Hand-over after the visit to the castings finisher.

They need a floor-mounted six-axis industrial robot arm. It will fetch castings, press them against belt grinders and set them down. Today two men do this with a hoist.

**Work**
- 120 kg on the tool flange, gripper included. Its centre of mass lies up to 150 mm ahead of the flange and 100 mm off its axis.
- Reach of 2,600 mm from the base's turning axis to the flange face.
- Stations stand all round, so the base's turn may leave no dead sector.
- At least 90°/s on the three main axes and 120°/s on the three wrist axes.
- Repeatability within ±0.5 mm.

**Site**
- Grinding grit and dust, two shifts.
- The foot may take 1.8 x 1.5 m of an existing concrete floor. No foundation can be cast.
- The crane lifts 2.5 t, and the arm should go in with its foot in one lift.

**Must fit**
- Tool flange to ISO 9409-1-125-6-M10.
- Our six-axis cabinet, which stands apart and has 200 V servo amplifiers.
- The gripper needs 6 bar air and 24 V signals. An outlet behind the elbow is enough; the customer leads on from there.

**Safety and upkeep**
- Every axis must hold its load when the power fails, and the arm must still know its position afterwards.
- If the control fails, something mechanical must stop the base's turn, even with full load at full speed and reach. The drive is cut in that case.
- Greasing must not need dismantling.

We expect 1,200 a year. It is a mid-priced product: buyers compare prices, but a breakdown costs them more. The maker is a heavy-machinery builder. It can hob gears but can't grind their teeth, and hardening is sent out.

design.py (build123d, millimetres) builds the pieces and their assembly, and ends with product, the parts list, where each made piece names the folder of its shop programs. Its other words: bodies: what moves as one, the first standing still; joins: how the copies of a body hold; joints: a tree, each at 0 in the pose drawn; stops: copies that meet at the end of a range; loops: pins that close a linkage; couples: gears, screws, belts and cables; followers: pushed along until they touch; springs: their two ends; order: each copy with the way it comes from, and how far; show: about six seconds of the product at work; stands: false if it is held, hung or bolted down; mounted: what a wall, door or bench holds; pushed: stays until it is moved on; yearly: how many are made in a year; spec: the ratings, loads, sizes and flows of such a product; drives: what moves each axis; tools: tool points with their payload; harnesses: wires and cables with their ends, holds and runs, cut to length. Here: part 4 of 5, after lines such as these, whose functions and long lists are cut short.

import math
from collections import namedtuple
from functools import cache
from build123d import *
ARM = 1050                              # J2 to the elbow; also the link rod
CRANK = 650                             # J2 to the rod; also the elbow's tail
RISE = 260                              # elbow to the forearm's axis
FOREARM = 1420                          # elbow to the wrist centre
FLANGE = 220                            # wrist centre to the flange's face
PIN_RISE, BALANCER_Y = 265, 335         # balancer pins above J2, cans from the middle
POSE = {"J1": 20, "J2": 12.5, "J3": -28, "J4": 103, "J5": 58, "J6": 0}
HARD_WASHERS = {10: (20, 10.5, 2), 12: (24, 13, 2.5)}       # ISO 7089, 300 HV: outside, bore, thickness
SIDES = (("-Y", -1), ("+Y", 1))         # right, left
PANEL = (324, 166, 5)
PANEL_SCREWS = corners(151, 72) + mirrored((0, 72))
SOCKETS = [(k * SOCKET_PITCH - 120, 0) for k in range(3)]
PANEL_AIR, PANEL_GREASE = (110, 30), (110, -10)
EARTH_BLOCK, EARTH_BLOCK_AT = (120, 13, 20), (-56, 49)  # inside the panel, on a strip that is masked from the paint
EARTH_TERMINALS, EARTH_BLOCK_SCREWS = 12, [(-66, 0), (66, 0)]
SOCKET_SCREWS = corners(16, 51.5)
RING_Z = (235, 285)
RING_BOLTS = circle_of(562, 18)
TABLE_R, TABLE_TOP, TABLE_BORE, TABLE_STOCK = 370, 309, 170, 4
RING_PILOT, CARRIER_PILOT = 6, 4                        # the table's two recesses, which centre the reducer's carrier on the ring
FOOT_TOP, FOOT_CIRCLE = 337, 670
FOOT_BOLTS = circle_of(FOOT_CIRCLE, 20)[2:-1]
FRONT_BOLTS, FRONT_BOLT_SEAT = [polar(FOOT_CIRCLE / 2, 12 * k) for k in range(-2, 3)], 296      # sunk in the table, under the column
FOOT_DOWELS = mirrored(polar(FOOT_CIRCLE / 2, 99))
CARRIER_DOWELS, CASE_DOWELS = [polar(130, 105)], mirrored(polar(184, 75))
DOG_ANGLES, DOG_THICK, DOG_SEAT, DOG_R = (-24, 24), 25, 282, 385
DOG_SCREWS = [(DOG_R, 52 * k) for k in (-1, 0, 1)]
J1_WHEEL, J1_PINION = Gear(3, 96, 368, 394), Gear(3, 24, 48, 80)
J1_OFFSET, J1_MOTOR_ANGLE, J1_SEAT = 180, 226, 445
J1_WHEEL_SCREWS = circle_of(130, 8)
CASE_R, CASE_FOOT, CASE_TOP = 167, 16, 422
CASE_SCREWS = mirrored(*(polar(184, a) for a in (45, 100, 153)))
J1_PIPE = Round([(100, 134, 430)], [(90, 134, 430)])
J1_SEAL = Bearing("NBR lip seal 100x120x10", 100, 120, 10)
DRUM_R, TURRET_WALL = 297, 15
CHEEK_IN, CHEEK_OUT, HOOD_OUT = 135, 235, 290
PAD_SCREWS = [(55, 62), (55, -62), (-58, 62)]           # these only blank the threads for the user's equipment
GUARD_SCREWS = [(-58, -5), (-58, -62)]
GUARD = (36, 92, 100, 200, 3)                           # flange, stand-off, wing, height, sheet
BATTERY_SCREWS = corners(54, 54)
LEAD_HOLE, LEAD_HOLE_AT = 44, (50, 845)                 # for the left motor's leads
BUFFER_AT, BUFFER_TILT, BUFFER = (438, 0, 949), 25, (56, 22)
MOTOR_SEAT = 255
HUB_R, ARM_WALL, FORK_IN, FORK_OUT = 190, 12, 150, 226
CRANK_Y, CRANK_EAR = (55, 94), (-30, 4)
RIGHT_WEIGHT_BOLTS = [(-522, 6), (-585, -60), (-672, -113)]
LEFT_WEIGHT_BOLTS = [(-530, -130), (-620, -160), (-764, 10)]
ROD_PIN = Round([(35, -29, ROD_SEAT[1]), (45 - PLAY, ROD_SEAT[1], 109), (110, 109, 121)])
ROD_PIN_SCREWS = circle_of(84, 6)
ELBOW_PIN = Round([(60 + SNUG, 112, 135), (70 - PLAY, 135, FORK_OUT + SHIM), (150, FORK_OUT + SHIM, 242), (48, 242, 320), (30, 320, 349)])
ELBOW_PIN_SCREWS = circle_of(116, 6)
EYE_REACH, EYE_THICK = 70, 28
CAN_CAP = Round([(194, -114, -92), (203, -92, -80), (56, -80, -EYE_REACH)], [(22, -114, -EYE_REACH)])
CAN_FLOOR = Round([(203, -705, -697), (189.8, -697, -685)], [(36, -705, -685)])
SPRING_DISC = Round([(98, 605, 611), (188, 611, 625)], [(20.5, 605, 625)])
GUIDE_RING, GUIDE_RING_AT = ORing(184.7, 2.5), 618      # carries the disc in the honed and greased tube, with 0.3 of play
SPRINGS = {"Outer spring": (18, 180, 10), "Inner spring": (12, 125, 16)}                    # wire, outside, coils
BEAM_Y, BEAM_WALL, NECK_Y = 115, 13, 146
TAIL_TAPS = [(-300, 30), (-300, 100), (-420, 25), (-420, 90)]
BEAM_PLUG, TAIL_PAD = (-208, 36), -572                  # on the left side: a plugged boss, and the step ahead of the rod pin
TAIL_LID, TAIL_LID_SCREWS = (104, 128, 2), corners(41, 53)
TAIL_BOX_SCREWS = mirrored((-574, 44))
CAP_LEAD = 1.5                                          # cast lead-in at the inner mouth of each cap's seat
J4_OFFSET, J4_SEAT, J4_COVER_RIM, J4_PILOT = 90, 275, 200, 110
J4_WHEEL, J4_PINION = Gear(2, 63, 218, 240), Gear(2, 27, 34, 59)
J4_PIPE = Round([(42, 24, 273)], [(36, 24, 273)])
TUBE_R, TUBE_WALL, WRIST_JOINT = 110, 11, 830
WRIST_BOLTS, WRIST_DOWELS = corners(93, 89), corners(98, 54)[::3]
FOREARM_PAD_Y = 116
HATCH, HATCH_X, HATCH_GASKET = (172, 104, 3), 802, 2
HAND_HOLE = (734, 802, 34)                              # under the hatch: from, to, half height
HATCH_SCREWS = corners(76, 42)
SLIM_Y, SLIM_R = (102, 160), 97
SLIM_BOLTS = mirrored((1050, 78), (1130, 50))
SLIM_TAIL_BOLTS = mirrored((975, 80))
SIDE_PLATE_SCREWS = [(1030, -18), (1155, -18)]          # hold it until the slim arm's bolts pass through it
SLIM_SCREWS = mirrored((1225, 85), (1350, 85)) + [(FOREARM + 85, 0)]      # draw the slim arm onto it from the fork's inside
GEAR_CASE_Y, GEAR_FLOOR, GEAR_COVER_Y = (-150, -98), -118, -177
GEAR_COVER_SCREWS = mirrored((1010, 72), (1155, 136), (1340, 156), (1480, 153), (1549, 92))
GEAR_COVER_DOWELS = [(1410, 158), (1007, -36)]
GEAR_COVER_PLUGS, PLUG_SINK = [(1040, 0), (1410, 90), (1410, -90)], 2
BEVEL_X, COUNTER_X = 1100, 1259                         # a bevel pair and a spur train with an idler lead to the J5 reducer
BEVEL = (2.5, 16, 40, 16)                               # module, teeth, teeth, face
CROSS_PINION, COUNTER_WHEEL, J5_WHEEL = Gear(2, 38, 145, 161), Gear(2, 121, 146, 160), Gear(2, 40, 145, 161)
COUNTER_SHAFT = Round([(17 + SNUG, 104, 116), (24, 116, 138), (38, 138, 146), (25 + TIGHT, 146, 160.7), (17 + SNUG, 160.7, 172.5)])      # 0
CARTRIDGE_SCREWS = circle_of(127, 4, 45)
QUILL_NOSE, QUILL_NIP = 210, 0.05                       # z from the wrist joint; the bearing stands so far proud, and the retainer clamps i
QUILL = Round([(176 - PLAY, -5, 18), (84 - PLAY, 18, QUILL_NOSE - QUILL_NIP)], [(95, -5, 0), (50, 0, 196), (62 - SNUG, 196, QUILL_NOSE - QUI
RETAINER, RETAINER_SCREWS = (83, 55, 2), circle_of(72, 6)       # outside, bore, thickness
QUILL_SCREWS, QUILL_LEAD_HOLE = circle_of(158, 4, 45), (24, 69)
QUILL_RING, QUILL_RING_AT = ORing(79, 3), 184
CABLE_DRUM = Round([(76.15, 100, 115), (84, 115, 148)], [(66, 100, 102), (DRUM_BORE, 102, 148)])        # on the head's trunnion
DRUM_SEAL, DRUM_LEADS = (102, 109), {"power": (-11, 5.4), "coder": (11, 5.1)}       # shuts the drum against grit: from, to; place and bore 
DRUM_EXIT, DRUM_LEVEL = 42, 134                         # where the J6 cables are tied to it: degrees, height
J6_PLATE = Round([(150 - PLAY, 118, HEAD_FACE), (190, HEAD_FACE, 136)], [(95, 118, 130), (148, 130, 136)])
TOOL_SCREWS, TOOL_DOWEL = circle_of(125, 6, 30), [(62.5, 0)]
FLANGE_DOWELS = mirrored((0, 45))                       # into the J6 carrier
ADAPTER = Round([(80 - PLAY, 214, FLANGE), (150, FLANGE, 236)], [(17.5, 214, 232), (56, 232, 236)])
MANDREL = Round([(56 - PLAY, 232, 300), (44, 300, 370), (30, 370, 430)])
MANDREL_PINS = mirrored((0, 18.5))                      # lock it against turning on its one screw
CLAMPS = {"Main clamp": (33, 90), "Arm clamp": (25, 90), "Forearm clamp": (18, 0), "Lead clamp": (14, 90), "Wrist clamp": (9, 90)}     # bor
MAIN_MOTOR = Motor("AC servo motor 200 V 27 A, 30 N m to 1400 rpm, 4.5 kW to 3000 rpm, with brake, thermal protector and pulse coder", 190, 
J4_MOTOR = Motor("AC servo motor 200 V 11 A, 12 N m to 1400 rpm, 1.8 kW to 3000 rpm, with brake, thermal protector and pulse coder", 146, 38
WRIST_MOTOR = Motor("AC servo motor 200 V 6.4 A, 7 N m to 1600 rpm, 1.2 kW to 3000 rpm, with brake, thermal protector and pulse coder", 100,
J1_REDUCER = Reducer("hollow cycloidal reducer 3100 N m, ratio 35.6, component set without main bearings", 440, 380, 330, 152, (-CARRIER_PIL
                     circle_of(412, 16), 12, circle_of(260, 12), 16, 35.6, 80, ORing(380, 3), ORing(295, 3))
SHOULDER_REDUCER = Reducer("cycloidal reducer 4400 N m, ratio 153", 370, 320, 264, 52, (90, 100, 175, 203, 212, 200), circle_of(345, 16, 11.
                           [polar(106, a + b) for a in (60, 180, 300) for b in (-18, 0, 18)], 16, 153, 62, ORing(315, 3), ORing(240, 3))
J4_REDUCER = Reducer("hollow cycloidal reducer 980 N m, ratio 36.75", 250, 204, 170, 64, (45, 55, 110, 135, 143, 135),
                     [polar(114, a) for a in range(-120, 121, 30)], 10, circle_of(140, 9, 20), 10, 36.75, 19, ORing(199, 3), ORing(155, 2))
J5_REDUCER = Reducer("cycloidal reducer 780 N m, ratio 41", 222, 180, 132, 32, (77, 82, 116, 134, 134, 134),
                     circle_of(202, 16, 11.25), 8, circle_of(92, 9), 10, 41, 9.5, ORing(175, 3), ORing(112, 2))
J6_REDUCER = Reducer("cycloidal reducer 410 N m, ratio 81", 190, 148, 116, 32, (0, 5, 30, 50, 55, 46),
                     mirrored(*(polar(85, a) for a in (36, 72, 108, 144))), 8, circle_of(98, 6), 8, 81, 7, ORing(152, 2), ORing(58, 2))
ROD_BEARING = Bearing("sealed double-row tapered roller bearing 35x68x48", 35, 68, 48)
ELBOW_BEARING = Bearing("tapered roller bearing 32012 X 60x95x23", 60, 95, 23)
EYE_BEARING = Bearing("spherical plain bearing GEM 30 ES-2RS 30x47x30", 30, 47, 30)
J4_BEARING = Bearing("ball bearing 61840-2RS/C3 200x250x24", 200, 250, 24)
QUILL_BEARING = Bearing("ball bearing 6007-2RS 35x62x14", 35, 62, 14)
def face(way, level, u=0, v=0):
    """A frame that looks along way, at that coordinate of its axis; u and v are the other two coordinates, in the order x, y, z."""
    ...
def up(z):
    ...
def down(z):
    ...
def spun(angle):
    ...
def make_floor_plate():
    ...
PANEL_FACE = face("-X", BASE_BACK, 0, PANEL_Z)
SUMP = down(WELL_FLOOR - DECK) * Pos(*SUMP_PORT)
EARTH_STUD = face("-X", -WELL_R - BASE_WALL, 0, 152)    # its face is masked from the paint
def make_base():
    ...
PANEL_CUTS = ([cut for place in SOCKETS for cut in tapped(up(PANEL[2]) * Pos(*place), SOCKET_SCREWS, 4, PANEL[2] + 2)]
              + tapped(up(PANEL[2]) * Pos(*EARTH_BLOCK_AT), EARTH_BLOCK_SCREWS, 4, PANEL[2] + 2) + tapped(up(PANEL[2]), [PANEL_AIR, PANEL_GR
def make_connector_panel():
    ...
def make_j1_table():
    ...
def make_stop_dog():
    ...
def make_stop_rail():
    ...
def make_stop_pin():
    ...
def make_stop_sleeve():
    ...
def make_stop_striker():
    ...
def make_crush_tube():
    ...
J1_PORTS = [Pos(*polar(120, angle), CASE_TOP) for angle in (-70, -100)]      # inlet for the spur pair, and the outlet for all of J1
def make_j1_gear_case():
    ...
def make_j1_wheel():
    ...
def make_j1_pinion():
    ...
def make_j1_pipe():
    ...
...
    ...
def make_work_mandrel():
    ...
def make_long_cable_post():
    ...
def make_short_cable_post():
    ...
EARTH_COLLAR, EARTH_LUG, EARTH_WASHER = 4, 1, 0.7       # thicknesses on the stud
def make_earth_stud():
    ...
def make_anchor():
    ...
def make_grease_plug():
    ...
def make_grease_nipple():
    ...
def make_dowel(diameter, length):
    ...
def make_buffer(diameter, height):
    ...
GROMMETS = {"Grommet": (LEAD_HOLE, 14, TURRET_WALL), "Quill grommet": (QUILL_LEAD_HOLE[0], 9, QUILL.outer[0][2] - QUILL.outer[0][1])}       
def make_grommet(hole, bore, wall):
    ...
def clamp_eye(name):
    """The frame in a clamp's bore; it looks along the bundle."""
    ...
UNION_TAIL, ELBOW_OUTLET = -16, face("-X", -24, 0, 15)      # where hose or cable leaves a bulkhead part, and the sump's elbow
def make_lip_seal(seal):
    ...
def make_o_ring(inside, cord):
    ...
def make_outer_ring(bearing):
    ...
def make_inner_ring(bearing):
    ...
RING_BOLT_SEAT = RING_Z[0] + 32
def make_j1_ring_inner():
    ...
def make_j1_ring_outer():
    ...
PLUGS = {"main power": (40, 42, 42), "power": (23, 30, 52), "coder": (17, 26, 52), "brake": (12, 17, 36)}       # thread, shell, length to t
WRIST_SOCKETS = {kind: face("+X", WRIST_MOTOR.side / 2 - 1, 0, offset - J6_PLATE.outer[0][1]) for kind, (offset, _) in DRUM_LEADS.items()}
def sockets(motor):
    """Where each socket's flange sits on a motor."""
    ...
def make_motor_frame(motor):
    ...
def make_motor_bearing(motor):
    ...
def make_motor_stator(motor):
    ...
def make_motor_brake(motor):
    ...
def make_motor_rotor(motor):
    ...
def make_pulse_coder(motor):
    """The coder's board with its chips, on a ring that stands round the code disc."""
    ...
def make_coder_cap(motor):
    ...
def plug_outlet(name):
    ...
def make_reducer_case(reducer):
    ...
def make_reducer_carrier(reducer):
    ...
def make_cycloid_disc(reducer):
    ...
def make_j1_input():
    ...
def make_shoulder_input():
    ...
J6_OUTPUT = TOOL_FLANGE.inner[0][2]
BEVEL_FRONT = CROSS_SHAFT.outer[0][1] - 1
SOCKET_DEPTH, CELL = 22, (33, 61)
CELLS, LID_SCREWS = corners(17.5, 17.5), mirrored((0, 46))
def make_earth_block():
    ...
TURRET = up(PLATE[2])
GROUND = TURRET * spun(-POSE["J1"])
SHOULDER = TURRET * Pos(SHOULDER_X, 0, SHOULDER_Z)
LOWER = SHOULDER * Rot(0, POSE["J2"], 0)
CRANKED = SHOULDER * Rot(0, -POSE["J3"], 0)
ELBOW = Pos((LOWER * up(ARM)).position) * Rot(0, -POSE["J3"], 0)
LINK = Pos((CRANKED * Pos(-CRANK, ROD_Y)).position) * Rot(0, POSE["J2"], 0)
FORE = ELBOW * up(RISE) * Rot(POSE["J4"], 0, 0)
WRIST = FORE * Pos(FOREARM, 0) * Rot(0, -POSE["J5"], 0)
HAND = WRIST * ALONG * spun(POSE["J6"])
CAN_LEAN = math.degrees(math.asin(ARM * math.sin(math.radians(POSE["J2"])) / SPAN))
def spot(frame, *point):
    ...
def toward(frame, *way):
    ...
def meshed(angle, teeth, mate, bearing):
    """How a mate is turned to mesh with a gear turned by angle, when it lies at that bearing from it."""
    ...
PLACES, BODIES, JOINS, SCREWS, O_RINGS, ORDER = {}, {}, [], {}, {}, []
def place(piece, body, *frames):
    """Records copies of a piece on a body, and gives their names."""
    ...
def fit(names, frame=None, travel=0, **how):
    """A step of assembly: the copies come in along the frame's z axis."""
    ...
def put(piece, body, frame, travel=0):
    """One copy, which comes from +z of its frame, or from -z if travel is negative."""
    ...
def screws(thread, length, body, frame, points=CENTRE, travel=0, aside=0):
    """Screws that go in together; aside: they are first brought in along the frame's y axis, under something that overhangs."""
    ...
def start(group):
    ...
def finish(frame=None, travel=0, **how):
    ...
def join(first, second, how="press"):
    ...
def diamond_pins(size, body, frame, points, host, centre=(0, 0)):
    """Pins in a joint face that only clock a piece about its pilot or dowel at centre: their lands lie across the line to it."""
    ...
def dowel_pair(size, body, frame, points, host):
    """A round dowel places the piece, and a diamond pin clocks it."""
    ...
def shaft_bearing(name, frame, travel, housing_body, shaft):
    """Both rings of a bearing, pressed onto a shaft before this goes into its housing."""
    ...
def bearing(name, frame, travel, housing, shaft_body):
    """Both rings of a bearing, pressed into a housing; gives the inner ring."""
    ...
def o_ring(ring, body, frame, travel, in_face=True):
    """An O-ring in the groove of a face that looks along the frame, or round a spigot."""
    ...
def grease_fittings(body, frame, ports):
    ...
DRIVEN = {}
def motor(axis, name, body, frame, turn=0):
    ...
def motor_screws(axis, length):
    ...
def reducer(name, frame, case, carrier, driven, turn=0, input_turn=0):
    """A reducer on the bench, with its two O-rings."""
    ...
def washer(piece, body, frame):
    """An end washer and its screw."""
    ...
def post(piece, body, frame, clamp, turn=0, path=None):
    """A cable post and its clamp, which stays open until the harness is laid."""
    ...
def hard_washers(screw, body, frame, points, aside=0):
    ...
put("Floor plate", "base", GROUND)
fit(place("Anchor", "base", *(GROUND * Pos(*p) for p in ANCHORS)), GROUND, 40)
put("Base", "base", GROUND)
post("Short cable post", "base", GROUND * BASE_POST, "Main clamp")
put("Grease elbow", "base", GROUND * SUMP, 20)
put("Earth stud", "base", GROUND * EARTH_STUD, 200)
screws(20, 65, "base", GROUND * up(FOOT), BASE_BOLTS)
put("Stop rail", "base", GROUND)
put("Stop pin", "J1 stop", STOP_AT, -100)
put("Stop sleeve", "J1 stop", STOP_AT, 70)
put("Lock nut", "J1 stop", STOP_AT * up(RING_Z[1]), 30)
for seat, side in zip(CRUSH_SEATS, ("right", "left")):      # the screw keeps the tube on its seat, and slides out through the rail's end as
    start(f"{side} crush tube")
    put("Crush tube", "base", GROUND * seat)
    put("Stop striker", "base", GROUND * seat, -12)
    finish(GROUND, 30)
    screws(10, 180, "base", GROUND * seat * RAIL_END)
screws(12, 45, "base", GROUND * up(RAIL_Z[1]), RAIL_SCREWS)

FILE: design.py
J1_AXIS = TURRET * spun(J1_MOTOR_ANGLE)
start("J1 reducer")
reducer("J1 reducer", GROUND * down(RING_Z[1]), "base", "turret", "J1 input", -POSE["J1"], -POSE["J1"] - J1_MOTOR_ANGLE)
finish(GROUND, 300)
screws(12, 55, "base", GROUND * up(RING_Z[1] - J1_REDUCER.levels[2]), J1_REDUCER.case_holes)
fit(place("J1 ring inner", "base", GROUND) + place("J1 ring outer", "turret", TURRET), GROUND, 220)
screws(12, 50, "base", GROUND * up(RING_BOLT_SEAT), RING_BOLTS)
start("table")
put("J1 table", "turret", TURRET)
for angle in DOG_ANGLES:
    put("Stop dog", "turret", TURRET * spun(angle) * up(DOG_SEAT - DOG_THICK), -20)
    screws(16, 50, "turret", TURRET * spun(angle) * up(TABLE_TOP), DOG_SCREWS)
dowel_pair("12x40", "turret", TURRET * up(TABLE_TOP), FOOT_DOWELS, "J1 table-1")
diamond_pins("12x40", "turret", TURRET * down(RING_Z[1] + CARRIER_PILOT), [(x, -y) for x, y in CARRIER_DOWELS], "J1 table-1")
dowel_pair("6x16", "turret", J1_AXIS * up(TABLE_TOP), CASE_DOWELS, "J1 table-1")
finish(TURRET, 190)
screws(12, 35, "turret", TURRET * up(FRONT_BOLT_SEAT), FRONT_BOLTS)
screws(16, 45, "turret", TURRET * up(TABLE_TOP), J1_REDUCER.carrier_holes)
put("J1 wheel", "J1 input", J1_AXIS, 80)
screws(8, 35, "J1 input", J1_AXIS * up(J1_WHEEL.z1), J1_WHEEL_SCREWS)
put("J1 gear case", "turret", J1_AXIS, 140)
screws(10, 35, "turret", J1_AXIS * up(TABLE_TOP + CASE_FOOT), CASE_SCREWS)
join(put("J1 seal", "turret", TURRET * up(CASE_TOP - 4), 20), "J1 gear case-1")
start("J1 pipe")
put("J1 pipe", "base", GROUND)
for end in (down(J1_PIPE.outer[0][1]), up(J1_PIPE.outer[0][2])):
    join(put("J1 liner", "base", GROUND * end, 45), "J1 pipe-1")
finish(GROUND, 320)
join("J1 pipe-1", "Base-1", "glue")      # retaining compound, which keeps the grease in; the seal centres the pipe while it cures
grease_fittings("turret", J1_AXIS, J1_PORTS)
put("Turret", "turret", TURRET, 160)
for s in (1, -1):
    screws(16, 80, "turret", TURRET * up(FOOT_TOP), [p for p in FOOT_BOLTS if s * (p[1] + 1) > 0], 90, 450 * s)
for seat in (BUFFER_SEAT, *LEDGE_SEATS):
    put("Buffer", "turret", TURRET * seat, 25)
GROMMET = TURRET * face("+Y", CHEEK_OUT, *LEAD_HOLE_AT)
join(put("Grommet", "turret", GROMMET, 25), "Turret-1", "snap")
put("Main clamp", "turret", TURRET * TURRET_CLAMP, 12)
put("Lead clamp", "turret", TURRET * LEAD_CLAMP, 12)
J1_MOTOR_AT = J1_AXIS * Pos(J1_OFFSET, 0) * down(J1_SEAT) * spun(-90)
J1_TURN = 180 / J1_PINION.teeth
start("J1 motor")
fit(motor("J1", "Main motor", "turret", J1_MOTOR_AT, J1_TURN))
o_ring(MAIN_MOTOR.ring, "turret", J1_MOTOR_AT, 90)
put("J1 pinion", "J1 rotor", J1_MOTOR_AT * spun(J1_TURN), 40)
washer("End washer", "J1 rotor", J1_MOTOR_AT * up(J1_PINION.z1))
finish(path=[[0, 0, 100], [-400, 0, 0]])
motor_screws("J1", 40)

# ---- shoulder
start("lower arm")
put("Lower arm", "lower arm", LOWER)
for seat, turn in zip(ARM_POSTS, (115, 90)):
    post("Short cable post", "lower arm", LOWER * seat, "Arm clamp", turn)
for seat in LINK_SEATS:
    put("Buffer", "lower arm", LOWER * seat, 25)
put("Grease nipple", "lower arm", LOWER * J2_NIPPLE, 10)
finish(TURRET, 560)
for (way, s), axis, body in zip(SIDES, ("J2", "J3"), ("lower arm", "crank")):
    hub = TURRET * shoulder(way, 0)
    if body == "crank":
        fit(place("Crank", "crank", CRANKED), CRANKED * face("-X", 0), 450)
        put("Grease nipple", "crank", CRANKED * J3_NIPPLE, 10)
    start(f"{axis} reducer")
    reducer("Shoulder reducer", hub, "turret", body, f"{axis} rotor", -POSE[axis], 90 * s)
    finish(hub, 220)
    screws(16, 130, body, hub * spun(-POSE[axis]) * up(SHOULDER_REDUCER.levels[5]), SHOULDER_REDUCER.carrier_holes)
    put("Motor plate", "turret", hub * spun(90 * s), 100)
    screws(12, 75, "turret", hub * up(MOTOR_PLATE_SEAT), SHOULDER_REDUCER.case_holes)
    fit(place("Outlet plug", "turret", *(hub * spun(90 * s) * Pos(*p, MOTOR_SEAT) for p in SHOULDER_PORTS)), hub, 15)
    start(f"{axis} motor")
    fit(motor(axis, "Main motor", "turret", hub * spun(90 * s) * down(MOTOR_SEAT)))
    o_ring(MAIN_MOTOR.ring, "turret", DRIVEN[axis]["at"], 90)
    finish(hub, 120)
    motor_screws(axis, 40)
    join(put("Balancer pin", "turret", TURRET * shoulder(way, 0, PIN_RISE), 60), "Turret-1")

# ---- elbow and parallelogram
start("link rod")
put("Link rod", "link rod", LINK)
for z, body in ((0, "crank"), (ARM, "elbow")):
    bearing("Rod bearing", LINK * face("+Y", -ROD_BEARING.width / 2, 0, z), 60, "Link rod-1", body)
finish(LOWER, 400)
start("elbow")
put("Elbow housing", "elbow", ELBOW)
post("Short cable post", "elbow", ELBOW * face("-Y", BEAM_Y - BEAM_WALL, *TAIL_TAPS[0]), "Arm clamp")
for k, (way, s) in enumerate(SIDES):
    join(bearing("Elbow bearing", ELBOW * face(way, s * ELBOW_PIN.outer[0][1]), 40, "Elbow housing-1", "lower arm"), f"Elbow pin-{k + 1}")
    join(put("Elbow seal", "elbow", ELBOW * face(way, s * NECK_Y) * down(0), -15), "Elbow housing-1")
finish(LOWER, 250)
for way, s in SIDES:        # an anvil reaches through the neck's window and the cap's open seat, and backs the inner ring as its pin is pressed in
    put("Elbow shim", "lower arm", LOWER * face(way, s * FORK_OUT, 0, ARM), 10)
    put("Elbow pin", "lower arm", LOWER * face(way, 0, 0, ARM), 130)
    screws(10, 35, "lower arm", LOWER * face(way, s * ELBOW_PIN.outer[2][2], 0, ARM), ELBOW_PIN_SCREWS)
    put("Grease nipple", "lower arm", LOWER * face(way, 0, 0, ARM) * ELBOW_NIPPLE, 10)
for way, s in SIDES:        # the caps then come through the same window, and shut the bearings from inside
    seat = ELBOW * face(way, s * (BEAM_Y - BEAM_WALL + CAP_LEAD))
    cap, = fit(place("Elbow cap", "elbow", seat), path=[toward(seat, 0, 0, -70), toward(ELBOW, 200, 0, 0)])
    join(cap, "Elbow housing-1")
for frame, body in ((CRANKED, "crank"), (ELBOW, "elbow")):
    pin = frame * face("+Y", 0, -CRANK)
    put("Rod pin", body, pin, 150)
    screws(8, 25, body, pin * up(ROD_PIN.outer[2][2]), ROD_PIN_SCREWS)
    put("Rod sleeve", body, pin, -130)
    washer("End washer", body, pin * down(CRANK_EAR[0]))
fit(place("Tail cover", "elbow", ELBOW), face("-Y", 0), 20)
screws(8, 20, "elbow", ELBOW * face("-Y", -BEAM_Y - 7), TAIL_BOX_SCREWS)
for piece, port in zip(("Air union", "Hand socket"), HAND_PORTS):
    put(piece, "elbow", ELBOW * port, 20)
fit(place("Right weight", "crank", CRANKED), face("-Y", 0), 40)
screws(16, 45, "crank", CRANKED * face("+Y", RIGHT_BOLT_SEAT), [(x, -z) for x, z in RIGHT_WEIGHT_BOLTS])
fit(place("Left weight", "crank", CRANKED), face("+Y", 0), 50)
screws(16, 240, "crank", CRANKED * face("+Y", LEFT_BOLT_SEAT), [(x, -z) for x, z in LEFT_WEIGHT_BOLTS])

# ---- J4
J4_AXIS = ELBOW * ASTERN
J4_MOTOR_AT = J4_AXIS * Pos(-J4_OFFSET, 0) * spun(90) * down(J4_SEAT)
J4_TURN = 90 - meshed(0, J4_WHEEL.teeth, J4_PINION.teeth, 180)
start("forearm")
put("Forearm", "forearm", FORE)
shaft_bearing("J4 bearing", FORE * ALONG * down(J4_BEARING_AT + J4_BEARING.width), 170, "elbow", "Forearm-1")
put("Grease nipple", "forearm", FORE * J4_NIPPLE, 10)
finish(FORE * ALONG, 180)
start("J4 reducer")
reducer("J4 reducer", J4_AXIS, "elbow", "forearm", "J4 input", 90 - POSE["J4"])
finish(path=[toward(J4_AXIS, 0, 0, 235), toward(ELBOW, 0, 0, 300)])
screws(10, 110, "forearm", FORE * face("-X", -J4_REDUCER.levels[5]), J4_REDUCER.carrier_holes)
join(put("J4 wheel", "J4 input", J4_AXIS, 70), "J4 reducer input-1")
put("J4 cover", "elbow", J4_AXIS, 150)
hard_washers(10, "elbow", J4_AXIS * up(J4_WASHER_SEAT), J4_REDUCER.case_holes)
screws(10, 110, "elbow", J4_AXIS * up(J4_COVER_RIM), J4_REDUCER.case_holes)
join(put("J4 bush", "elbow", J4_AXIS * up(J4_BUSH_AT), 30), "J4 cover-1")
join(put("J4 seal", "elbow", J4_AXIS * up(J4_SEAT - 11), 20), "J4 cover-1")
start("J4 pipe")
put("J4 pipe", "forearm", FORE * face("-X", 0))
for end in (down(J4_PIPE.outer[0][1]), up(J4_PIPE.outer[0][2])):
    join(put("J4 liner", "forearm", FORE * face("-X", 0) * end, 50), "J4 pipe-1")
finish(J4_AXIS, 700)
join("J4 pipe-1", "Forearm-1", "glue")      # as the J1 pipe
grease_fittings("elbow", J4_AXIS, J4_PORTS)
for seat in (BARREL_PLUG, face("+Y", BEAM_Y + 7, *BEAM_PLUG)):
    put("Access plug", "elbow", ELBOW * seat * up(-1), 15)
start("J4 motor")
fit(motor("J4", "J4 motor", "elbow", J4_MOTOR_AT, J4_TURN))
o_ring(J4_MOTOR.ring, "elbow", J4_MOTOR_AT, 70)
put("J4 pinion", "J4 rotor", J4_MOTOR_AT * spun(J4_TURN), 40)
washer("Gear washer", "J4 rotor", J4_MOTOR_AT * up(J4_PINION.z1))
finish(J4_AXIS, 90)
motor_screws("J4", 30)

# ---- balancers: a press draws each rod out against its springs, and a split sleeve holds it there until the can hangs on its pins
for (way, s), side in zip(SIDES, ("right", "left")):
    can, piston = f"{side} can", f"{side} piston"
    top = Pos(ELBOW.position + Vector(0, s * BALANCER_Y, 0)) * Rot(0, CAN_LEAN, 0)
    foot = top * up(-SPAN)
    eyes = (top * face(way, -s * EYE_THICK / 2) * spun(90 * s), foot * face(way, -s * EYE_THICK / 2) * spun(-90 * s))
    start(f"{side} balancer")
    shell = put("Balancer tube", can, top)
    floor = put("Balancer floor", can, top, -30)
    join(floor, shell, "weld")      # one MIG seam all round
    join(put("Balancer bush", can, top, 640), floor)
    join(put("Wiper", can, top * up(CAN_FLOOR.outer[0][1]), -10), floor)
    for spring in SPRINGS:
        put(spring, can, top * up(SPRING_FLOOR), 620)
    start(piston)
    put("Balancer rod", piston, foot)
    disc = put("Spring disc", piston, foot, 50)
    join(put("Guide ring", piston, foot * up(GUIDE_RING_AT), 30), disc, "snap")      # split, and sprung into its groove
    put("Lock nut", piston, foot * up(SPRING_DISC.outer[1][2]), 30)
    finish(top, 680)
    start(f"{side} cap")
    put("Balancer cap", can, top)
    upper, = fit(place("Balancer eye", can, eyes[0]), top, 20)
    screws(20, 70, can, top * down(CAN_CAP.outer[0][1]))
    finish(top, 60)
    lower, = fit(place("Balancer eye", piston, eyes[1]), foot * down(0), 40)
    for eye, frame, body in ((upper, eyes[0], "lower arm"), (lower, eyes[1], "turret")):
        bearing("Eye bearing", frame * up((EYE_THICK - EYE_BEARING.width) / 2), 40, eye, body)
        put("Grease nipple", can if eye == upper else piston, frame * EYE_NIPPLE, 10)
    finish(face(way, 0), 50)
    for frame, body in zip(eyes, ("lower arm", "turret")):
        washer("Eye washer", body, frame * up((EYE_THICK + EYE_BEARING.width) / 2))

# ---- battery and plugs; the harness is laid after the last plug, and the panel then closes the base
BATTERY = TURRET * LEFT_PAD
put("Battery case", "turret", BATTERY, 70)
screws(6, 16, "turret", BATTERY * up(4), BATTERY_SCREWS)
OUTLETS = {}
for axis, drive in DRIVEN.items():
    for kind, at in sockets(drive["motor"]).items():
        frame = drive["at"] * at * spun(90 * (axis == "J1"))
        way_in = [toward(frame, 0, 0, 13)] + [[0, 0, 100], [0, -300, 0]] * ((axis, kind) == ("J1", "brake"))
        OUTLETS[axis, kind.split()[-1]] = (PLUGS[kind][0], *fit(place(f"{kind.capitalize()} plug", drive["body"], frame), path=way_in), frame * plug_outlet(kind))
put("Lock washer", "base", GROUND * EARTH_STUD * up(EARTH_COLLAR + EARTH_LUG), 200)
put("Earth nut", "base", GROUND * EARTH_STUD * up(EARTH_COLLAR + EARTH_LUG + EARTH_WASHER), 200)
start("panel")
put("Connector panel", "base", GROUND * PANEL_FACE)
put("Air union", "base", GROUND * PANEL_FACE * Pos(*PANEL_AIR, PANEL[2]), 20)
put("Grease union", "base", GROUND * PANEL_FACE * Pos(*PANEL_GREASE, PANEL[2]), 20)
INSERTS = {"power": ("Motor socket", 16, 40), "wrist": ("Panel socket", 40, 16), "signal": ("Signal socket", 72, 10)}       # piece, contacts, amps each
for (piece, _, _), point in zip(INSERTS.values(), SOCKETS):
    put(piece, "base", GROUND * PANEL_FACE * Pos(*point, PANEL[2]), 30)
    screws(4, 8, "base", GROUND * PANEL_FACE * Pos(*point, PANEL[2] + 4), SOCKET_SCREWS)
EARTH_BLOCK_SEAT = GROUND * PANEL_FACE * Pos(*EARTH_BLOCK_AT) * down(0)
put("Earth block", "base", EARTH_BLOCK_SEAT, 25)
screws(4, 8, "base", EARTH_BLOCK_SEAT * up(3), EARTH_BLOCK_SCREWS)
finish(path=[toward(GROUND, -45, 0, 0), toward(GROUND, 0, 1000, 0)])
screws(6, 16, "base", GROUND * PANEL_FACE * up(PANEL[2]), PANEL_SCREWS)
fit(place("Cell", "turret", *(BATTERY * Pos(*p, 14 - CELL[1]) for p in CELLS)), BATTERY, 70)
put("Battery lid", "turret", BATTERY, 10)
screws(4, 12, "turret", BATTERY * up(18), LID_SCREWS)
put("Tail lid", "elbow", ELBOW * TAIL_LID_AT, 10)
screws(4, 8, "elbow", ELBOW * TAIL_LID_AT * up(TAIL_LID[2]), TAIL_LID_SCREWS)
put("Motor guard", "turret", TURRET * RIGHT_PAD, 20)
screws(10, 16, "turret", TURRET * RIGHT_PAD * up(GUARD[4]), GUARD_SCREWS)
screws(10, 16, "turret", TURRET * RIGHT_PAD, PAD_SCREWS)

# ---- wrist: built on a bench; the harness is tied and plugged to it as it goes on
COUNTER_TURN = meshed(0, J5_WHEEL.teeth, COUNTER_WHEEL.teeth, 180)
CROSS_TURN = meshed(COUNTER_TURN, COUNTER_WHEEL.teeth, CROSS_PINION.teeth, 180)
BEVEL_TURN = meshed(CROSS_TURN, BEVEL[2], BEVEL[1], 180)
J5_AXIS, COUNTER, CROSS = FORE * gear_side(FOREARM), FORE * gear_side(COUNTER_X) * spun(COUNTER_TURN), FORE * gear_side(BEVEL_X) * spun(CROSS_TURN)
QUILL_AT, J6_AXIS = FORE * face("+X", WRIST_JOINT), WRIST * ALONG
start("wrist")
put("Wrist housing", "forearm", FORE)
start("J5 reducer")
reducer("J5 reducer", J5_AXIS, "forearm", "head", "J5 input", POSE["J5"])
finish(J5_AXIS, 90)
screws(8, 35, "forearm", J5_AXIS * up(J5_REDUCER.levels[3]), J5_REDUCER.case_holes)
start("head")
put("Wrist head", "head", WRIST)
put("Grease nipple", "head", WRIST * HEAD_NIPPLE, 10)
DRUM = WRIST * face("+Y", 0)
shaft_bearing("Trunnion bearing", DRUM * up(SLIM_Y[0]), 20, "forearm", "Wrist head-1")
join(put("Cable drum", "head", DRUM, 20), "Wrist head-1")
start("J6 drive")
put("J6 plate", "head", J6_AXIS)
fit(motor("J6", "Wrist motor", "head", J6_AXIS * up(J6_PLATE.outer[0][1])), J6_AXIS * down(0), 60)
motor_screws("J6", 20)
finish(J6_AXIS, 330)
start("J6 reducer")
reducer("J6 reducer", J6_AXIS * down(J6_OUTPUT), "head", "flange", "J6 rotor", -POSE["J6"])
finish(J6_AXIS, 50)
screws(8, 50, "head", J6_AXIS * up(J6_OUTPUT - J6_REDUCER.levels[2]), J6_REDUCER.case_holes)
diamond_pins("10x20", "flange", HAND * up(J6_OUTPUT), FLANGE_DOWELS, "J6 reducer carrier-1")
put("Tool flange", "flange", HAND, 20)
screws(8, 30, "flange", HAND * up(FLANGE_SCREW_SEAT), J6_REDUCER.carrier_holes)
join(put("Sealing cap", "flange", HAND * up(J6_OUTPUT + 9), 40), "Tool flange-1")      # between the grease outlet and the head of the work holder's screw
put("Small nipple", "head", J6_AXIS * J6_NIPPLE, 10)
put("Small plug", "flange", HAND * J6_OUTLET * up(-0.5), 10)
join(put("Drum seal", "head", DRUM, 55), "Cable drum-1")
finish(J5_AXIS * down(0), 40)
join(put("Counter bearing outer", "forearm", COUNTER * up(104), 60), "Wrist housing-1")
screws(10, 75, "head", J5_AXIS * spun(POSE["J5"]) * up(J5_REDUCER.levels[5]), J5_REDUCER.carrier_holes)
join(put("J5 wheel", "J5 input", J5_AXIS, 30), "J5 reducer input-1")
put("Cartridge shim", "forearm", FORE * gear_side(BEVEL_X, CARTRIDGE_SEAT), 50)
start("cross shaft")
put("J5 cartridge", "forearm", FORE * gear_side(BEVEL_X))
bearing("Cross bearing", CROSS * up(111), 30, "J5 cartridge-1", "J5 cross")
put("J5 cross shaft", "J5 cross", CROSS, 120)
put("J5 spacer", "J5 cross", CROSS, -100)
bearing("Cross bearing", CROSS * up(62), -70, "J5 cartridge-1", "J5 cross")
fit(place("Cross key", "J5 cross", CROSS), CROSS * ALONG, 15)
put("Bevel wheel", "J5 cross", CROSS, -50)
washer("Gear washer", "J5 cross", CROSS * down(BEVEL_FRONT))
finish(CROSS, 150)
screws(6, 20, "forearm", FORE * gear_side(BEVEL_X, 126), CARTRIDGE_SCREWS)
start("counter shaft")
put("J5 counter shaft", "J5 counter", COUNTER)
join(put("J5 counter wheel", "J5 counter", COUNTER, 40), "J5 counter shaft-1")
for seat in (down(COUNTER_SHAFT.outer[0][2]), up(COUNTER_SHAFT.outer[-1][1])):      # pressed on at the bench; shaft and cover then slide together without force
    join(put("Counter bearing inner", "J5 counter", COUNTER * seat, 20), "J5 counter shaft-1")
finish(COUNTER, 70)
dowel_pair("6x16", "forearm", FORE * gear_side(0, -GEAR_CASE_Y[0]), GEAR_COVER_DOWELS, "Wrist housing-1")
start("gear cover")
put("Gear cover", "forearm", FORE)
join(put("Counter bearing outer", "forearm", COUNTER * up(COVER_BEARING_AT), -30), "Gear cover-1")
fit(place("Grease plug", "forearm", *(FORE * gear_side(0, -GEAR_COVER_Y - PLUG_SINK) * Pos(*p) for p in GEAR_COVER_PLUGS)), J5_AXIS, 15)
finish(J5_AXIS, 40)
screws(6, 25, "forearm", FORE * gear_side(0, COVER_SCREW_SEAT), GEAR_COVER_SCREWS)
for port in (WRIST_NIPPLE, BEVEL_NIPPLE):
    put("Grease nipple", "forearm", FORE * port, 10)
fit(place("Trunnion plate", "forearm", FORE), FORE * face("+Y", 0), 70)
screws(6, 25, "forearm", FORE * face("+Y", SLIM_SEAT), [(x, -z) for x, z in SIDE_PLATE_SCREWS])
put("Wrist clamp", "forearm", FORE * WRIST_CLAMP, 12)
put("Quill shim", "forearm", QUILL_AT * up(QUILL.outer[0][2]), -30)
start("quill")
put("J5 quill", "forearm", QUILL_AT)

QUILL_GROMMET = QUILL_AT * down(QUILL.outer[0][1]) * Pos(QUILL_LEAD_HOLE[1], 0)
join(put("Quill grommet", "forearm", QUILL_GROMMET, 30), "J5 quill-1", "snap")
o_ring(QUILL_RING, "forearm", QUILL_AT * up(QUILL_RING_AT), 40, False)
start("bevel pinion")
put("Bevel pinion", "J5 rotor", FORE * face("-X", BEVEL_X) * spun(BEVEL_TURN))
shaft_bearing("Quill bearing", QUILL_AT * down(QUILL_NOSE), 220, "forearm", "Bevel pinion-1")
join(put("Circlip", "J5 rotor", QUILL_AT * down(QUILL_NOSE - QUILL_BEARING.width), 200), "Bevel pinion-1", "snap")
finish(QUILL_AT, 220)
join("Quill bearing outer-1", "J5 quill-1")
put("Bearing retainer", "forearm", QUILL_AT * up(QUILL_NOSE), 40)
screws(4, 12, "forearm", QUILL_AT * up(QUILL_NOSE + RETAINER[2]), RETAINER_SCREWS)
finish(QUILL_AT * down(0), 250)
screws(6, 35, "forearm", QUILL_AT * down(-5), QUILL_SCREWS)
fit(motor("J5", "Wrist motor", "forearm", QUILL_AT * up(-5), -BEVEL_TURN), QUILL_AT * down(0), 60)
motor_screws("J5", 25)
post("Long cable post", "forearm", QUILL_AT * QUILL_POST * spun(-90), "Forearm clamp", 90)
fit(place("Slim arm", "forearm", FORE), FORE * face("+Y", 0), 70)      # over the J6 cables, which now lie coiled and clamped on the plate
screws(10, 60, "forearm", FORE * face("+Y", SLIM_BOLT_SEAT), SLIM_BOLTS)
screws(6, 35, "forearm", FORE * face("+Y", SLIM_TAIL_SEAT), SLIM_TAIL_BOLTS)
for s, pair in ((1, SLIM_SCREWS[0:4:2]), (-1, SLIM_SCREWS[1:4:2]), (0, SLIM_SCREWS[4:])):
    screws(4, 25, "forearm", FORE * SIDE_PLATE_FACE, pair, aside=100 * s)
diamond_pins("12x30", "forearm", FORE * face("-X", WRIST_JOINT), [(y, -z) for y, z in WRIST_DOWELS], "Wrist housing-1")
finish(QUILL_AT, 340)
for s in (1, -1):
    seat, pair = FORE * face("-X", WRIST_JOINT - 22), [p for p in WRIST_BOLTS if s * p[1] > 0]
    hard_washers(12, "forearm", seat, pair, 200 * s)
    screws(12, 50, "forearm", seat * up(HARD_WASHERS[12][2]), pair, 55, 200 * s)
HATCH_AT = FORE * face("+Y", FOREARM_PAD_Y, HATCH_X)
put("Hatch gasket", "forearm", HATCH_AT, 20)
put("Wrist hatch", "forearm", HATCH_AT * up(0.85 * HATCH_GASKET), 20)
screws(6, 16, "forearm", HATCH_AT * up(0.85 * HATCH_GASKET + HATCH[2]), HATCH_SCREWS)

# ---- tool
diamond_pins("10x20", "flange", HAND * up(FLANGE), TOOL_DOWEL, "Tool flange-1")
start("tool")
put("Tool adapter", "flange", HAND)
diamond_pins("12x30", "flange", HAND * up(MANDREL.outer[0][1]), MANDREL_PINS, "Tool adapter-1")
put("Work mandrel", "flange", HAND, 30)
screws(16, 45, "flange", HAND * down(ADAPTER.outer[0][1]))
finish(HAND, 40)
screws(10, 30, "flange", HAND * up(ADAPTER.outer[1][2]), TOOL_SCREWS)


# ================================================================ wiring
# The cabinet holds the amplifiers, the brake relays and the stop chain, which drops the amplifiers' contactor and the brakes together.
#   200 V three-phase, one amplifier a motor, sized for the stall current at 1.1 N m/A:
#       power socket (40 A contacts) to J1-J3: 27 A, single cores of 8 mm2 in a sleeve, M40 plugs
#       wrist socket (16 A contacts) to J4: 11 A, single cores of 2.5 mm2, M23; to J5 and J6: 6.4 A, 6 x 0.75 screened, M12 power (630 V, M-coded)
#   90 V DC from the brake relays, 0.4 A each: wrist socket to each brake (2 x 0.25; 2 x 0.5 to J4; those of J5 and J6 share their motors' cables)
#   5 V, 0.3 A each, and two serial pairs:     signal socket to each pulse coder (0.34, screened); J5 and J6 have two cores a pole, so that none loses over 2.4%
#   6 V from the cells on the turret, 1 mA:    battery case and its fuse, over two splices, to each pulse coder (2 x 0.25)
#   24 V, 1 A, inputs and outputs; 6 bar air:  signal socket (8 x 0.25, screened) and the panel's union to the hand's outlets on the tail cover
#   earth:                                     each socket's leading PE contact to the earth block on the panel (8 mm2); from there, one wire a terminal,
#                                              to the stud on the base and to the leading PE contact of each motor's plug
# The two motor cables' screens are clamped in their plugs' shells, which are one with the PE contact; the other screens have pins of their own.
# J1 twists the bundle over the 0.7 m that lie on its axis, 260 degrees a metre; no cable in it is over 7.4 across, and each bears 270 or more.
def clamped(clamp):
    name, number = clamp.split("-")
    eye = PLACES[name][int(number) - 1] * clamp_eye(name)
    return {"by": clamp, "at": spot(eye), "along": toward(eye)}


def behind(part, by):
    """The end on the back of a bulkhead part."""
    name, number = part.split("-")
    frame = PLACES[name][int(number) - 1] * down(UNION_TAIL)
    return {"on": part, "by": by, "at": spot(frame), "out": toward(frame)}


def sleeved(*via, cover="braid"):
    return {"via": list(via), "cover": cover}


def lead(*via):
    """The last run to a motor's plug; loose power cores lie in a closed sleeve."""
    return sleeved(*via, cover="sleeve") if via[-1].endswith("power") else list(via)


ENDS = {name: {"on": "Connector panel-1", "drawn": f"{piece}-1", "by": f"heavy-duty {pins}", "amps": amps, "at": spot(PLACES[piece][0], 0, 0, -SOCKET_DEPTH),
               "out": toward(PLACES[piece][0], 0, 0, -1), "keyed": "coding pins", "fitted_in_place": True} for name, (piece, pins, amps) in INSERTS.items()}
ENDS["battery"] = {"on": "Battery case-1", "by": "solder", "at": spot(BATTERY, 0, 0, -54), "out": toward(BATTERY, 0, 0, -1)}
ENDS["splices"] = {"by": "splice", "body": "turret", "at": spot(TURRET, 170, 100, 815), "along": [0.1, 1, -0.1]}
for (axis, kind), (size, plug, frame) in OUTLETS.items():
    ENDS[f"{axis} {kind}"] = {"on": DRIVEN[axis]["cap" if kind == "coder" else "frame"], "drawn": plug, "by": f"M{size} {dict(power=6, coder=9, brake=4)[kind]}",
                              "at": spot(frame), "out": toward(frame), "keyed": "labels and lead lengths", "fitted_in_place": True}
ENDS["earth"] = {"on": "Earth stud-1", "by": "ring M6", "at": spot(GROUND * EARTH_STUD, 0, 0, EARTH_COLLAR), "out": toward(GROUND, 0, -1, 0),
                 "row": toward(GROUND * EARTH_STUD)}
ENDS["block"] = {"on": "Earth block-1", "by": "spring", "at": spot(EARTH_BLOCK_SEAT, 0, 0, EARTH_BLOCK[2]), "out": toward(EARTH_BLOCK_SEAT),
                 "row": toward(EARTH_BLOCK_SEAT, 1, 0, 0), "pitch": EARTH_BLOCK[0] / EARTH_TERMINALS}
ENDS["sheaths"] = {"by": "strip", "at": spot(GROUND, -290, -35, 65), "along": toward(GROUND, -1, -0.15, 0.3)}
ENDS |= {"air in": behind("Air union-2", "fitting"), "air out": behind("Air union-1", "fitting"),
         "hand": behind("Hand socket-1", "M12 12") | {"on": "Tail cover-1", "drawn": "Hand socket-1", "fitted_in_place": True}}
# The J5 plugs and the forearm's clamp are closed through the hatch, while the wrist hangs a little way out
WRIST_ENDS, ON_BENCH, ON_HEAD = {}, {"after": "Forearm clamp-1"}, {"after": "Sealing cap-1"}
for kind, by, beside, aside in (("power", "M12 power 6", (58, 41), 0), ("coder", "M12 12", (66, 21), -1)):
    plug = {"by": by, "keyed": "labels and lead lengths"}
    pair = {**plug, "body": "forearm", "at": spot(FORE, HAND_HOLE[0], *beside)}
    j5, j6 = (DRIVEN[axis]["at"] * WRIST_SOCKETS[kind] for axis in ("J5", "J6"))
    ENDS[f"J5 {kind}"] = {**plug, **ON_BENCH, "on": DRIVEN["J5"]["frame"], "at": spot(j5), "out": toward(j5), "exit": toward(FORE, -1, 0, aside)}
    ENDS[f"J6 {kind}"] = {**pair, "out": toward(FORE, -1, 0, 0), "mates": f"Wrist.{kind}"}
    WRIST_ENDS[kind] = {**pair, "out": toward(FORE, 1, 0, 0), "mates": f"Arm.J6 {kind}"}
    WRIST_ENDS[f"J6 {kind}"] = {**plug, "on": DRIVEN["J6"]["frame"], "at": spot(j6), "out": toward(j6), **ON_HEAD}
HOLDS = {
    "base": clamped("Main clamp-1"),
    "turret": clamped("Main clamp-2"),
    "ledge": clamped("Lead clamp-1"),
    "grommet": {"by": "Grommet-1", "at": spot(GROMMET, 0, 0, -TURRET_WALL / 2), "along": toward(GROMMET)},
    "hub": clamped("Arm clamp-1"),
    "arm": clamped("Arm clamp-2"),
    "tail": clamped("Arm clamp-3"),
    "forearm": clamped("Forearm clamp-1") | ON_BENCH,
}
DRUM_TIE = DRUM * spun(DRUM_EXIT) * Pos(CABLE_DRUM.outer[1][0] / 2 + CLAMPS["Wrist clamp"][0] / 2, 0, DRUM_LEVEL)
WRIST_HOLDS = {
    "quill": {"by": "Quill grommet-1", "at": spot(QUILL_GROMMET, 0, 0, -12), "along": toward(QUILL_AT)},
    "slim arm": clamped("Wrist clamp-1"),
    **{f"{kind} seal": {"by": "Drum seal-1", "at": spot(DRUM, x, 0, sum(DRUM_SEAL) / 2), "along": toward(DRUM), "after": "Drum seal-1"} for kind, (x, _) in DRUM_LEADS.items()},
    "drum": {"tie": "Cable drum-1", "at": spot(DRUM_TIE), "along": toward(DRUM_TIE, 0, 1, 0), **ON_HEAD},
}
RUNS = [
    *(sleeved(name, length, "base") for name, length in (("power", 270), ("signal", 260))),
    ["base", 86, "sheaths", 130, "wrist"],
    ["sheaths", 135, "block", 240, "earth"],
    ["air in", 290, "base"],
    sleeved("base", 1005, spot(GROUND, -70, 0, 60), spot(GROUND, -5, 0, 170), spot(TURRET, 0, 0, 440), spot(TURRET, 0, 0, 700), "turret"),
    sleeved("turret", 285, spot(TURRET, 5, -3, 860), spot(TURRET, 60, -10, 875), spot(TURRET, 150, 30, 835), "splices"),
    ["splices", 105, "battery"],
    lead("turret", 390, spot(TURRET, 50, -30, 890), spot(TURRET, 130, -100, 850), "J1 power"),
    ["turret", 360, spot(TURRET, 40, -30, 900), spot(TURRET, 110, -90, 875), "J1 coder"],
    ["turret", 525, spot(TURRET, 40, -20, 870), spot(TURRET, 110, -60, 795), spot(TURRET, 110, -110, 680), "J1 brake"],
    *(lead("turret", length, spot(TURRET, 30, -70, 890), spot(TURRET, 64, -240, z), f"J2 {kind}") for kind, length, z in (("power", 655, 846), ("coder", 735, 862), ("brake", 520, 874))),
    sleeved("turret", 275, spot(TURRET, 45, -12, 885), spot(TURRET, 90, 5, 835), "ledge", 162, "grommet", cover="sleeve"),
    *(lead("grommet", length, f"J3 {kind}") for kind, length in (("power", 395), ("coder", 445), ("brake", 260))),
    sleeved("turret", 560, spot(TURRET, 0, 10, 950), spot(SHOULDER, -190, 26, -30), "hub"),
    sleeved("hub", 590, "arm"),
    sleeved("arm", 705, spot(ELBOW, -20, 20, -50), spot(ELBOW, -140, 24, 35), "tail"),
    *(lead("tail", length, spot(ELBOW, -450, 92, 128), f"J4 {kind}") for kind, length in (("power", 335), ("coder", 370))),
    *(["tail", 435, spot(ELBOW, -540, -65, z), spot(ELBOW, -630, -112, z), end] for end, z in (("air out", -13), ("hand", 13))),
    sleeved("tail", 1600, spot(ELBOW, -490, 88, 130), spot(ELBOW, -490, 84, 240), spot(ELBOW, -380, 10, RISE + 5), spot(FORE, -270, 0, 0), spot(FORE, 200, 0, 0), spot(FORE, 470, 48, -53), "forearm"),
    *(["forearm", length, end] for end, length in (("J5 power", 95), ("J5 coder", 130), ("J6 power", 110), ("J6 coder", 106))),
]
# Across J5 the cables lie as a clock spring round the drum, which winds them up as the head turns from 130 to -130 degrees: they bend and don't twist.
COIL = [(-60, 66), (0, 70), (50, 50), (71, 0), (50, -50), (0, -70), (-60, -66), (-115, -10), (-70, 46), (0, 52)]
WRIST_RUNS = [
    *([kind, length, "quill"] for kind, length in (("power", 80), ("coder", 70))),
    sleeved("quill", 410, spot(FORE, 960, 100, 0), spot(FORE, 1060, 132, 5), "slim arm"),
    sleeved("slim arm", 765, *(spot(FORE, FOREARM + x, DRUM_LEVEL, z) for x, z in COIL), "drum", cover="sleeve"),
    *(lead("drum", length, spot(DRUM, -8, 26, DRUM_LEVEL), f"{kind} seal", tail, f"J6 {kind}") for kind, length, tail in (("power", 95, 10.5), ("coder", 105, 16.5))),
]
# Size of the cores, amps at stall torque, and the standard contacts of the motor's plug for U, V, W, earth and the brake
MOTOR_FEEDS = {MAIN_MOTOR: (8, 27, "U V W PE"), J4_MOTOR: (2.5, 11, "1 2 6 PE 4 5"), WRIST_MOTOR: (0.75, 6.4, "1 2 3 PE 4 5")}
BRAKE_CORES = [("brake 90V", "red", 0.4), ("brake 0V", "blue", 0.4)]
CODER_SUPPLY, CODER_PINS = [("5V", "red", 0.3), ("0V", "black", 0.3)], (1, 2, 3, 4, 5, 6, 10, 11)
CODER_CORES = [*CODER_SUPPLY, ("SD", "white", 0.02), ("SD inverse", "violet", 0.02), ("REQ", "green", 0.02), ("REQ inverse", "yellow", 0.02), *CODER_SUPPLY]
HAND_CORES = [("24V", "red", 1), ("0V", "black", 1), ("broken", "white", 0.02), ("in 1", "green", 0.02), ("in 2", "yellow", 0.02), ("in 3", "grey", 0.02), ("out 1", "pink", 0.2), ("out 2", "violet", 0.2)]
BATTERY_CORES = [["+6V", "1", "7", "pink", 0.001], ["0V battery", "2", "8", "grey", 0.001]]


def cores(unit, nets, before, far=range(1, 13)):
    """Cores on the pins that follow so many others at the near end, and on the pins named at the far one."""
    return [[net if net == "PE" else f"{unit} {net}", str(before + k), str(pin), colour, amps] for k, ((net, colour, amps), pin) in enumerate(zip(nets, far), 1)]


def motor_cores(axis, before):
    _, amps, pins = MOTOR_FEEDS[DRIVEN[axis]["motor"]]
    return cores(axis, [("U", "brown", amps), ("V", "black", amps), ("W", "grey", amps), ("PE", "green-yellow", 0)] + BRAKE_CORES, before, pins.split())


def cable(size, start, end, wires, drain=None):
    """drain: the net and the two pins of a screen's drain wire."""
    return {"kind": f"{size} ETFE{' screened' * bool(drain)} robot cable", "from": start, "to": end, "cores": wires + ([[*map(str, drain), "grey 0.5 mm2", 0]] if drain else [])}


terminals = (f"block.{k + 1}" for k in range(EARTH_TERMINALS))
WIRES = [["PE", next(terminals), end, "8 mm2 PTFE green-yellow"] for end in ("earth.1", *(f"{name}.PE" for name in INSERTS))]
WIRES += [["+6V", "battery.1", "splices.1", "AWG22 red", 0.01], ["0V battery", "battery.2", "splices.2", "AWG22 black", 0.01]]
CABLES = [cable("8x0.25", "signal", "hand", cores("hand", HAND_CORES, 54), ("hand screen", 63, 9)), {"kind": "PU hose 8x5", "d": 8, "from": "air in", "to": "air out"}]
for k, axis in enumerate(POSE):
    kind, plug = DRIVEN[axis]["motor"], f"{axis} power"
    size, source = MOTOR_FEEDS[kind][0], "power" if kind == MAIN_MOTOR else "wrist"
    feed = motor_cores(axis, (3 if kind == MAIN_MOTOR else 6) * k)
    if kind == WRIST_MOTOR:     # the sheath ends in the base, where earth core and drain part from the other cores
        WIRES += [[net, next(terminals) if net == "PE" else f"{source}.{near}", f"sheaths.{near}", f"{size} mm2 PTFE 600 V {colour}", amps] for net, near, _, colour, amps in feed]
        WIRES += [["PE", next(terminals), f"sheaths.{k}", "0.5 mm2 PTFE green-yellow"]]
        CABLES += [cable(f"6x{size}", "sheaths", plug, feed, ("PE", k, "PE"))]
    else:
        WIRES += [[net, next(terminals) if net == "PE" else f"{source}.{near}", f"{plug}.{far}", f"{size} mm2 PTFE 600 V flex {colour}", amps] for net, near, far, colour, amps in feed[:4]]
        CABLES += [cable("2x0.5", "wrist", plug, feed[4:]) if feed[4:] else cable("2x0.25", "wrist", f"{axis} brake", cores(axis, BRAKE_CORES, 2 * k))]
    nets = CODER_CORES if kind == WRIST_MOTOR else CODER_CORES[:6]
    CABLES += [cable(f"{len(nets)}x0.34 twisted-pair", "signal", f"{axis} coder", cores(axis, nets, 9 * k, CODER_PINS), (f"{axis} screen", 9 * k + 9, 9)),
               cable("2x0.25", "splices", f"{axis} coder", BATTERY_CORES)]
# In the wrist the motor's cores run loose in a closed sleeve, which bends tighter than a cable; the earthed castings screen them.
WRIST_WIRES = [[net, f"power.{pin}", f"J6 power.{pin}", f"0.75 mm2 PTFE 600 V {colour}", amps] for net, _, pin, colour, amps in motor_cores("J6", 0)]
WRIST_CABLES = [cable("10x0.08 twisted-pair", "coder", "J6 coder", [[net, pin, pin, colour + " 0.25 mm2" * (amps > 0.1), amps]
                                                                    for net, _, pin, colour, amps in cores("J6", CODER_CORES, 0, CODER_PINS) + BATTERY_CORES], ("J6 screen", 9, 9))]
SUMP_OUTLET = GROUND * SUMP * ELBOW_OUTLET
HARNESSES = [
    {"name": "Arm", "after": OUTLETS["J4", "coder"][1], "ends": ENDS, "holds": HOLDS, "runs": RUNS, "wires": WIRES, "cables": CABLES},
    {"name": "Wrist", **ON_BENCH, "ends": WRIST_ENDS, "holds": WRIST_HOLDS, "runs": WRIST_RUNS, "wires": WRIST_WIRES, "cables": WRIST_CABLES},
    {"name": "J1 grease", "after": OUTLETS["J4", "coder"][1], "runs": [["nipple", 315, "sump"]], "cables": [{"kind": "PA12 hose 8x5", "d": 8, "from": "nipple", "to": "sump"}],
     "ends": {"nipple": behind("Grease union-1", "fitting"), "sump": {"on": "Grease elbow-1", "by": "fitting", "at": spot(SUMP_OUTLET), "out": toward(SUMP_OUTLET)}}}]


def copies(name, piece):
    return [frame * piece for frame in PLACES[name]]


if __name__ == "__main__":
    assembly = Compound(children=[
        *copies("Floor plate", make_floor_plate()),  # Floor plate
        *copies("Base", make_base()),  # Base
        *copies("Short cable post", make_short_cable_post()),  # Short cable post
        *copies("J1 table", make_j1_table()),  # J1 table
        *copies("Stop dog", make_stop_dog()),  # Stop dog
        *copies("J1 wheel", make_j1_wheel()),  # J1 wheel
        *copies("J1 gear case", make_j1_gear_case()),  # J1 gear case
        *copies("J1 pipe", make_j1_pipe()),  # J1 pipe
        *copies("Turret", make_turret()),  # Turret
        *copies("Long cable post", make_long_cable_post()),  # Long cable post
        *copies("J1 pinion", make_j1_pinion()),  # J1 pinion
        *copies("End washer", make_end_washer()),  # End washer
        *copies("Lower arm", make_lower_arm()),  # Lower arm
        *copies("Crank", make_crank()),  # Crank
        *copies("Motor plate", make_motor_plate()),  # Motor plate
        *copies("Balancer pin", make_balancer_pin()),  # Balancer pin
        *copies("Link rod", make_link_rod()),  # Link rod
        *copies("Elbow housing", make_elbow_housing()),  # Elbow housing
        *copies("Elbow shim", make_elbow_shim()),  # Elbow shim
        *copies("Elbow pin", make_elbow_pin()),  # Elbow pin
        *copies("Rod pin", make_rod_pin()),  # Rod pin
        *copies("Rod sleeve", make_rod_sleeve()),  # Rod sleeve
        *copies("Tail cover", make_tail_cover()),  # Tail cover
        *copies("Tail lid", make_tail_lid()),  # Tail lid
        *copies("Right weight", make_right_weight()),  # Right weight
        *copies("Left weight", make_left_weight()),  # Left weight
        *copies("Forearm", make_forearm()),  # Forearm
        *copies("J4 wheel", make_j4_wheel()),  # J4 wheel
        *copies("J4 cover", make_j4_cover()),  # J4 cover
        *copies("J4 pipe", make_j4_pipe()),  # J4 pipe
        *copies("J4 pinion", make_j4_pinion()),  # J4 pinion
        *copies("Gear washer", make_gear_washer()),  # Gear washer
        *copies("Balancer tube", make_balancer_tube()),  # Balancer tube
        *copies("Balancer floor", make_balancer_floor()),  # Balancer floor
        *copies("Balancer bush", make_balancer_bush()),  # Balancer bush
        *copies("Outer spring", make_outer_spring()),  # Outer spring
        *copies("Inner spring", make_inner_spring()),  # Inner spring
        *copies("Balancer rod", make_balancer_rod()),  # Balancer rod

        *copies("Spring disc", make_spring_disc()),  # Spring disc
        *copies("Balancer cap", make_balancer_cap()),  # Balancer cap
        *copies("Balancer eye", make_balancer_eye()),  # Balancer eye
        *copies("Eye washer", make_eye_washer()),  # Eye washer
        *copies("Connector panel", make_connector_panel()),  # Connector panel
        *copies("Motor guard", make_motor_guard()),  # Motor guard
        *copies("Wrist housing", make_wrist_housing()),  # Wrist housing
        *copies("Wrist head", make_wrist_head()),  # Wrist head
        *copies("J6 plate", make_j6_plate()),  # J6 plate
        *copies("Tool flange", make_tool_flange()),  # Tool flange
        *copies("J5 wheel", make_j5_wheel()),  # J5 wheel
        *copies("J5 cartridge", make_j5_cartridge()),  # J5 cartridge
        *copies("J5 cross shaft", make_j5_cross_shaft()),  # J5 cross shaft
        *copies("J5 spacer", make_j5_spacer()),  # J5 spacer
        *copies("J5 counter shaft", make_j5_counter_shaft()),  # J5 counter shaft
        *copies("J5 counter wheel", make_j5_counter_wheel()),  # J5 counter wheel
        *copies("Gear cover", make_gear_cover()),  # Gear cover
        *copies("Slim arm", make_slim_arm()),  # Slim arm
        *copies("J5 quill", make_j5_quill()),  # J5 quill
        *copies("Wrist hatch", make_wrist_hatch()),  # Wrist hatch
        *copies("Tool adapter", make_tool_adapter()),  # Tool adapter
        *copies("Work mandrel", make_work_mandrel()),  # Work mandrel
        *copies("Stop rail", make_stop_rail()),  # Stop rail
        *copies("Stop pin", make_stop_pin()),  # Stop pin
        *copies("Stop sleeve", make_stop_sleeve()),  # Stop sleeve
        *copies("Stop striker", make_stop_striker()),  # Stop striker
        *copies("Crush tube", make_crush_tube()),  # Crush tube
        *copies("J1 liner", make_j1_liner()),  # J1 liner
        *copies("J4 liner", make_j4_liner()),  # J4 liner
        *copies("Cartridge shim", make_cartridge_shim()),  # Cartridge shim
        *copies("Quill shim", make_quill_shim()),  # Quill shim
        *copies("Cable drum", make_cable_drum()),  # Cable drum
        *copies("Trunnion plate", make_trunnion_plate()),  # Trunnion plate
        *copies("Bearing retainer", make_bearing_retainer()),  # Bearing retainer
        *copies("Hatch gasket", make_hatch_gasket()),  # Hatch gasket
        *copies("Anchor", make_anchor()),  # Anchor
        *copies("Earth stud", make_earth_stud()),  # Earth stud
        *copies("Earth block", make_earth_block()),  # Earth block
        *copies("J1 reducer case", make_reducer_case(J1_REDUCER)),  # J1 reducer case
        *copies("J1 reducer carrier", make_reducer_carrier(J1_REDUCER)),  # J1 reducer carrier
        *copies("J1 reducer disc", make_cycloid_disc(J1_REDUCER)),  # J1 reducer disc
        *copies("J1 reducer input", make_j1_input()),  # J1 reducer input
        *copies("O-ring 380x3", make_o_ring(380, 3)),  # O-ring 380x3
        *copies("O-ring 295x3", make_o_ring(295, 3)),  # O-ring 295x3
        *copies("J1 ring inner", make_j1_ring_inner()),  # J1 ring inner
        *copies("J1 ring outer", make_j1_ring_outer()),  # J1 ring outer
        *copies("Dowel 12x40", make_dowel(12, 40)),  # Dowel 12x40
        *copies("Dowel 6x16", make_dowel(6, 16)),  # Dowel 6x16
        *copies("J1 seal", make_lip_seal(J1_SEAL)),  # J1 seal
        *copies("Grease nipple", make_grease_nipple()),  # Grease nipple
        *copies("Grease plug", make_grease_plug()),  # Grease plug
        *copies("Buffer", make_buffer(*BUFFER)),  # Buffer
        *copies("Grommet", make_grommet(*GROMMETS["Grommet"])),  # Grommet
        *copies("Main motor frame", make_motor_frame(MAIN_MOTOR)),  # Main motor frame
        *copies("Main motor stator", make_motor_stator(MAIN_MOTOR)),  # Main motor stator
        *copies("Main motor brake", make_motor_brake(MAIN_MOTOR)),  # Main motor brake
        *copies("Main motor coder", make_pulse_coder(MAIN_MOTOR)),  # Main motor coder
        *copies("Main motor cap", make_coder_cap(MAIN_MOTOR)),  # Main motor cap
        *copies("Main motor rotor", make_motor_rotor(MAIN_MOTOR)),  # Main motor rotor
        *copies("Main motor bearing", make_motor_bearing(MAIN_MOTOR)),  # Main motor bearing
        *copies("O-ring 120x3", make_o_ring(120, 3)),  # O-ring 120x3
        *copies("Shoulder reducer case", make_reducer_case(SHOULDER_REDUCER)),  # Shoulder reducer case
        *copies("Shoulder reducer carrier", make_reducer_carrier(SHOULDER_REDUCER)),  # Shoulder reducer carrier
        *copies("Shoulder reducer disc", make_cycloid_disc(SHOULDER_REDUCER)),  # Shoulder reducer disc
        *copies("Shoulder reducer input", make_shoulder_input()),  # Shoulder reducer input
        *copies("O-ring 315x3", make_o_ring(315, 3)),  # O-ring 315x3
        *copies("O-ring 240x3", make_o_ring(240, 3)),  # O-ring 240x3
        *copies("Rod bearing outer", make_outer_ring(ROD_BEARING)),  # Rod bearing outer
        *copies("Rod bearing inner", make_inner_ring(ROD_BEARING)),  # Rod bearing inner
        *copies("Elbow bearing outer", make_outer_ring(ELBOW_BEARING)),  # Elbow bearing outer
        *copies("Elbow bearing inner", make_inner_ring(ELBOW_BEARING)),  # Elbow bearing inner
        *copies("J4 bearing outer", make_outer_ring(J4_BEARING)),  # J4 bearing outer
        *copies("J4 bearing inner", make_inner_ring(J4_BEARING)),  # J4 bearing inner
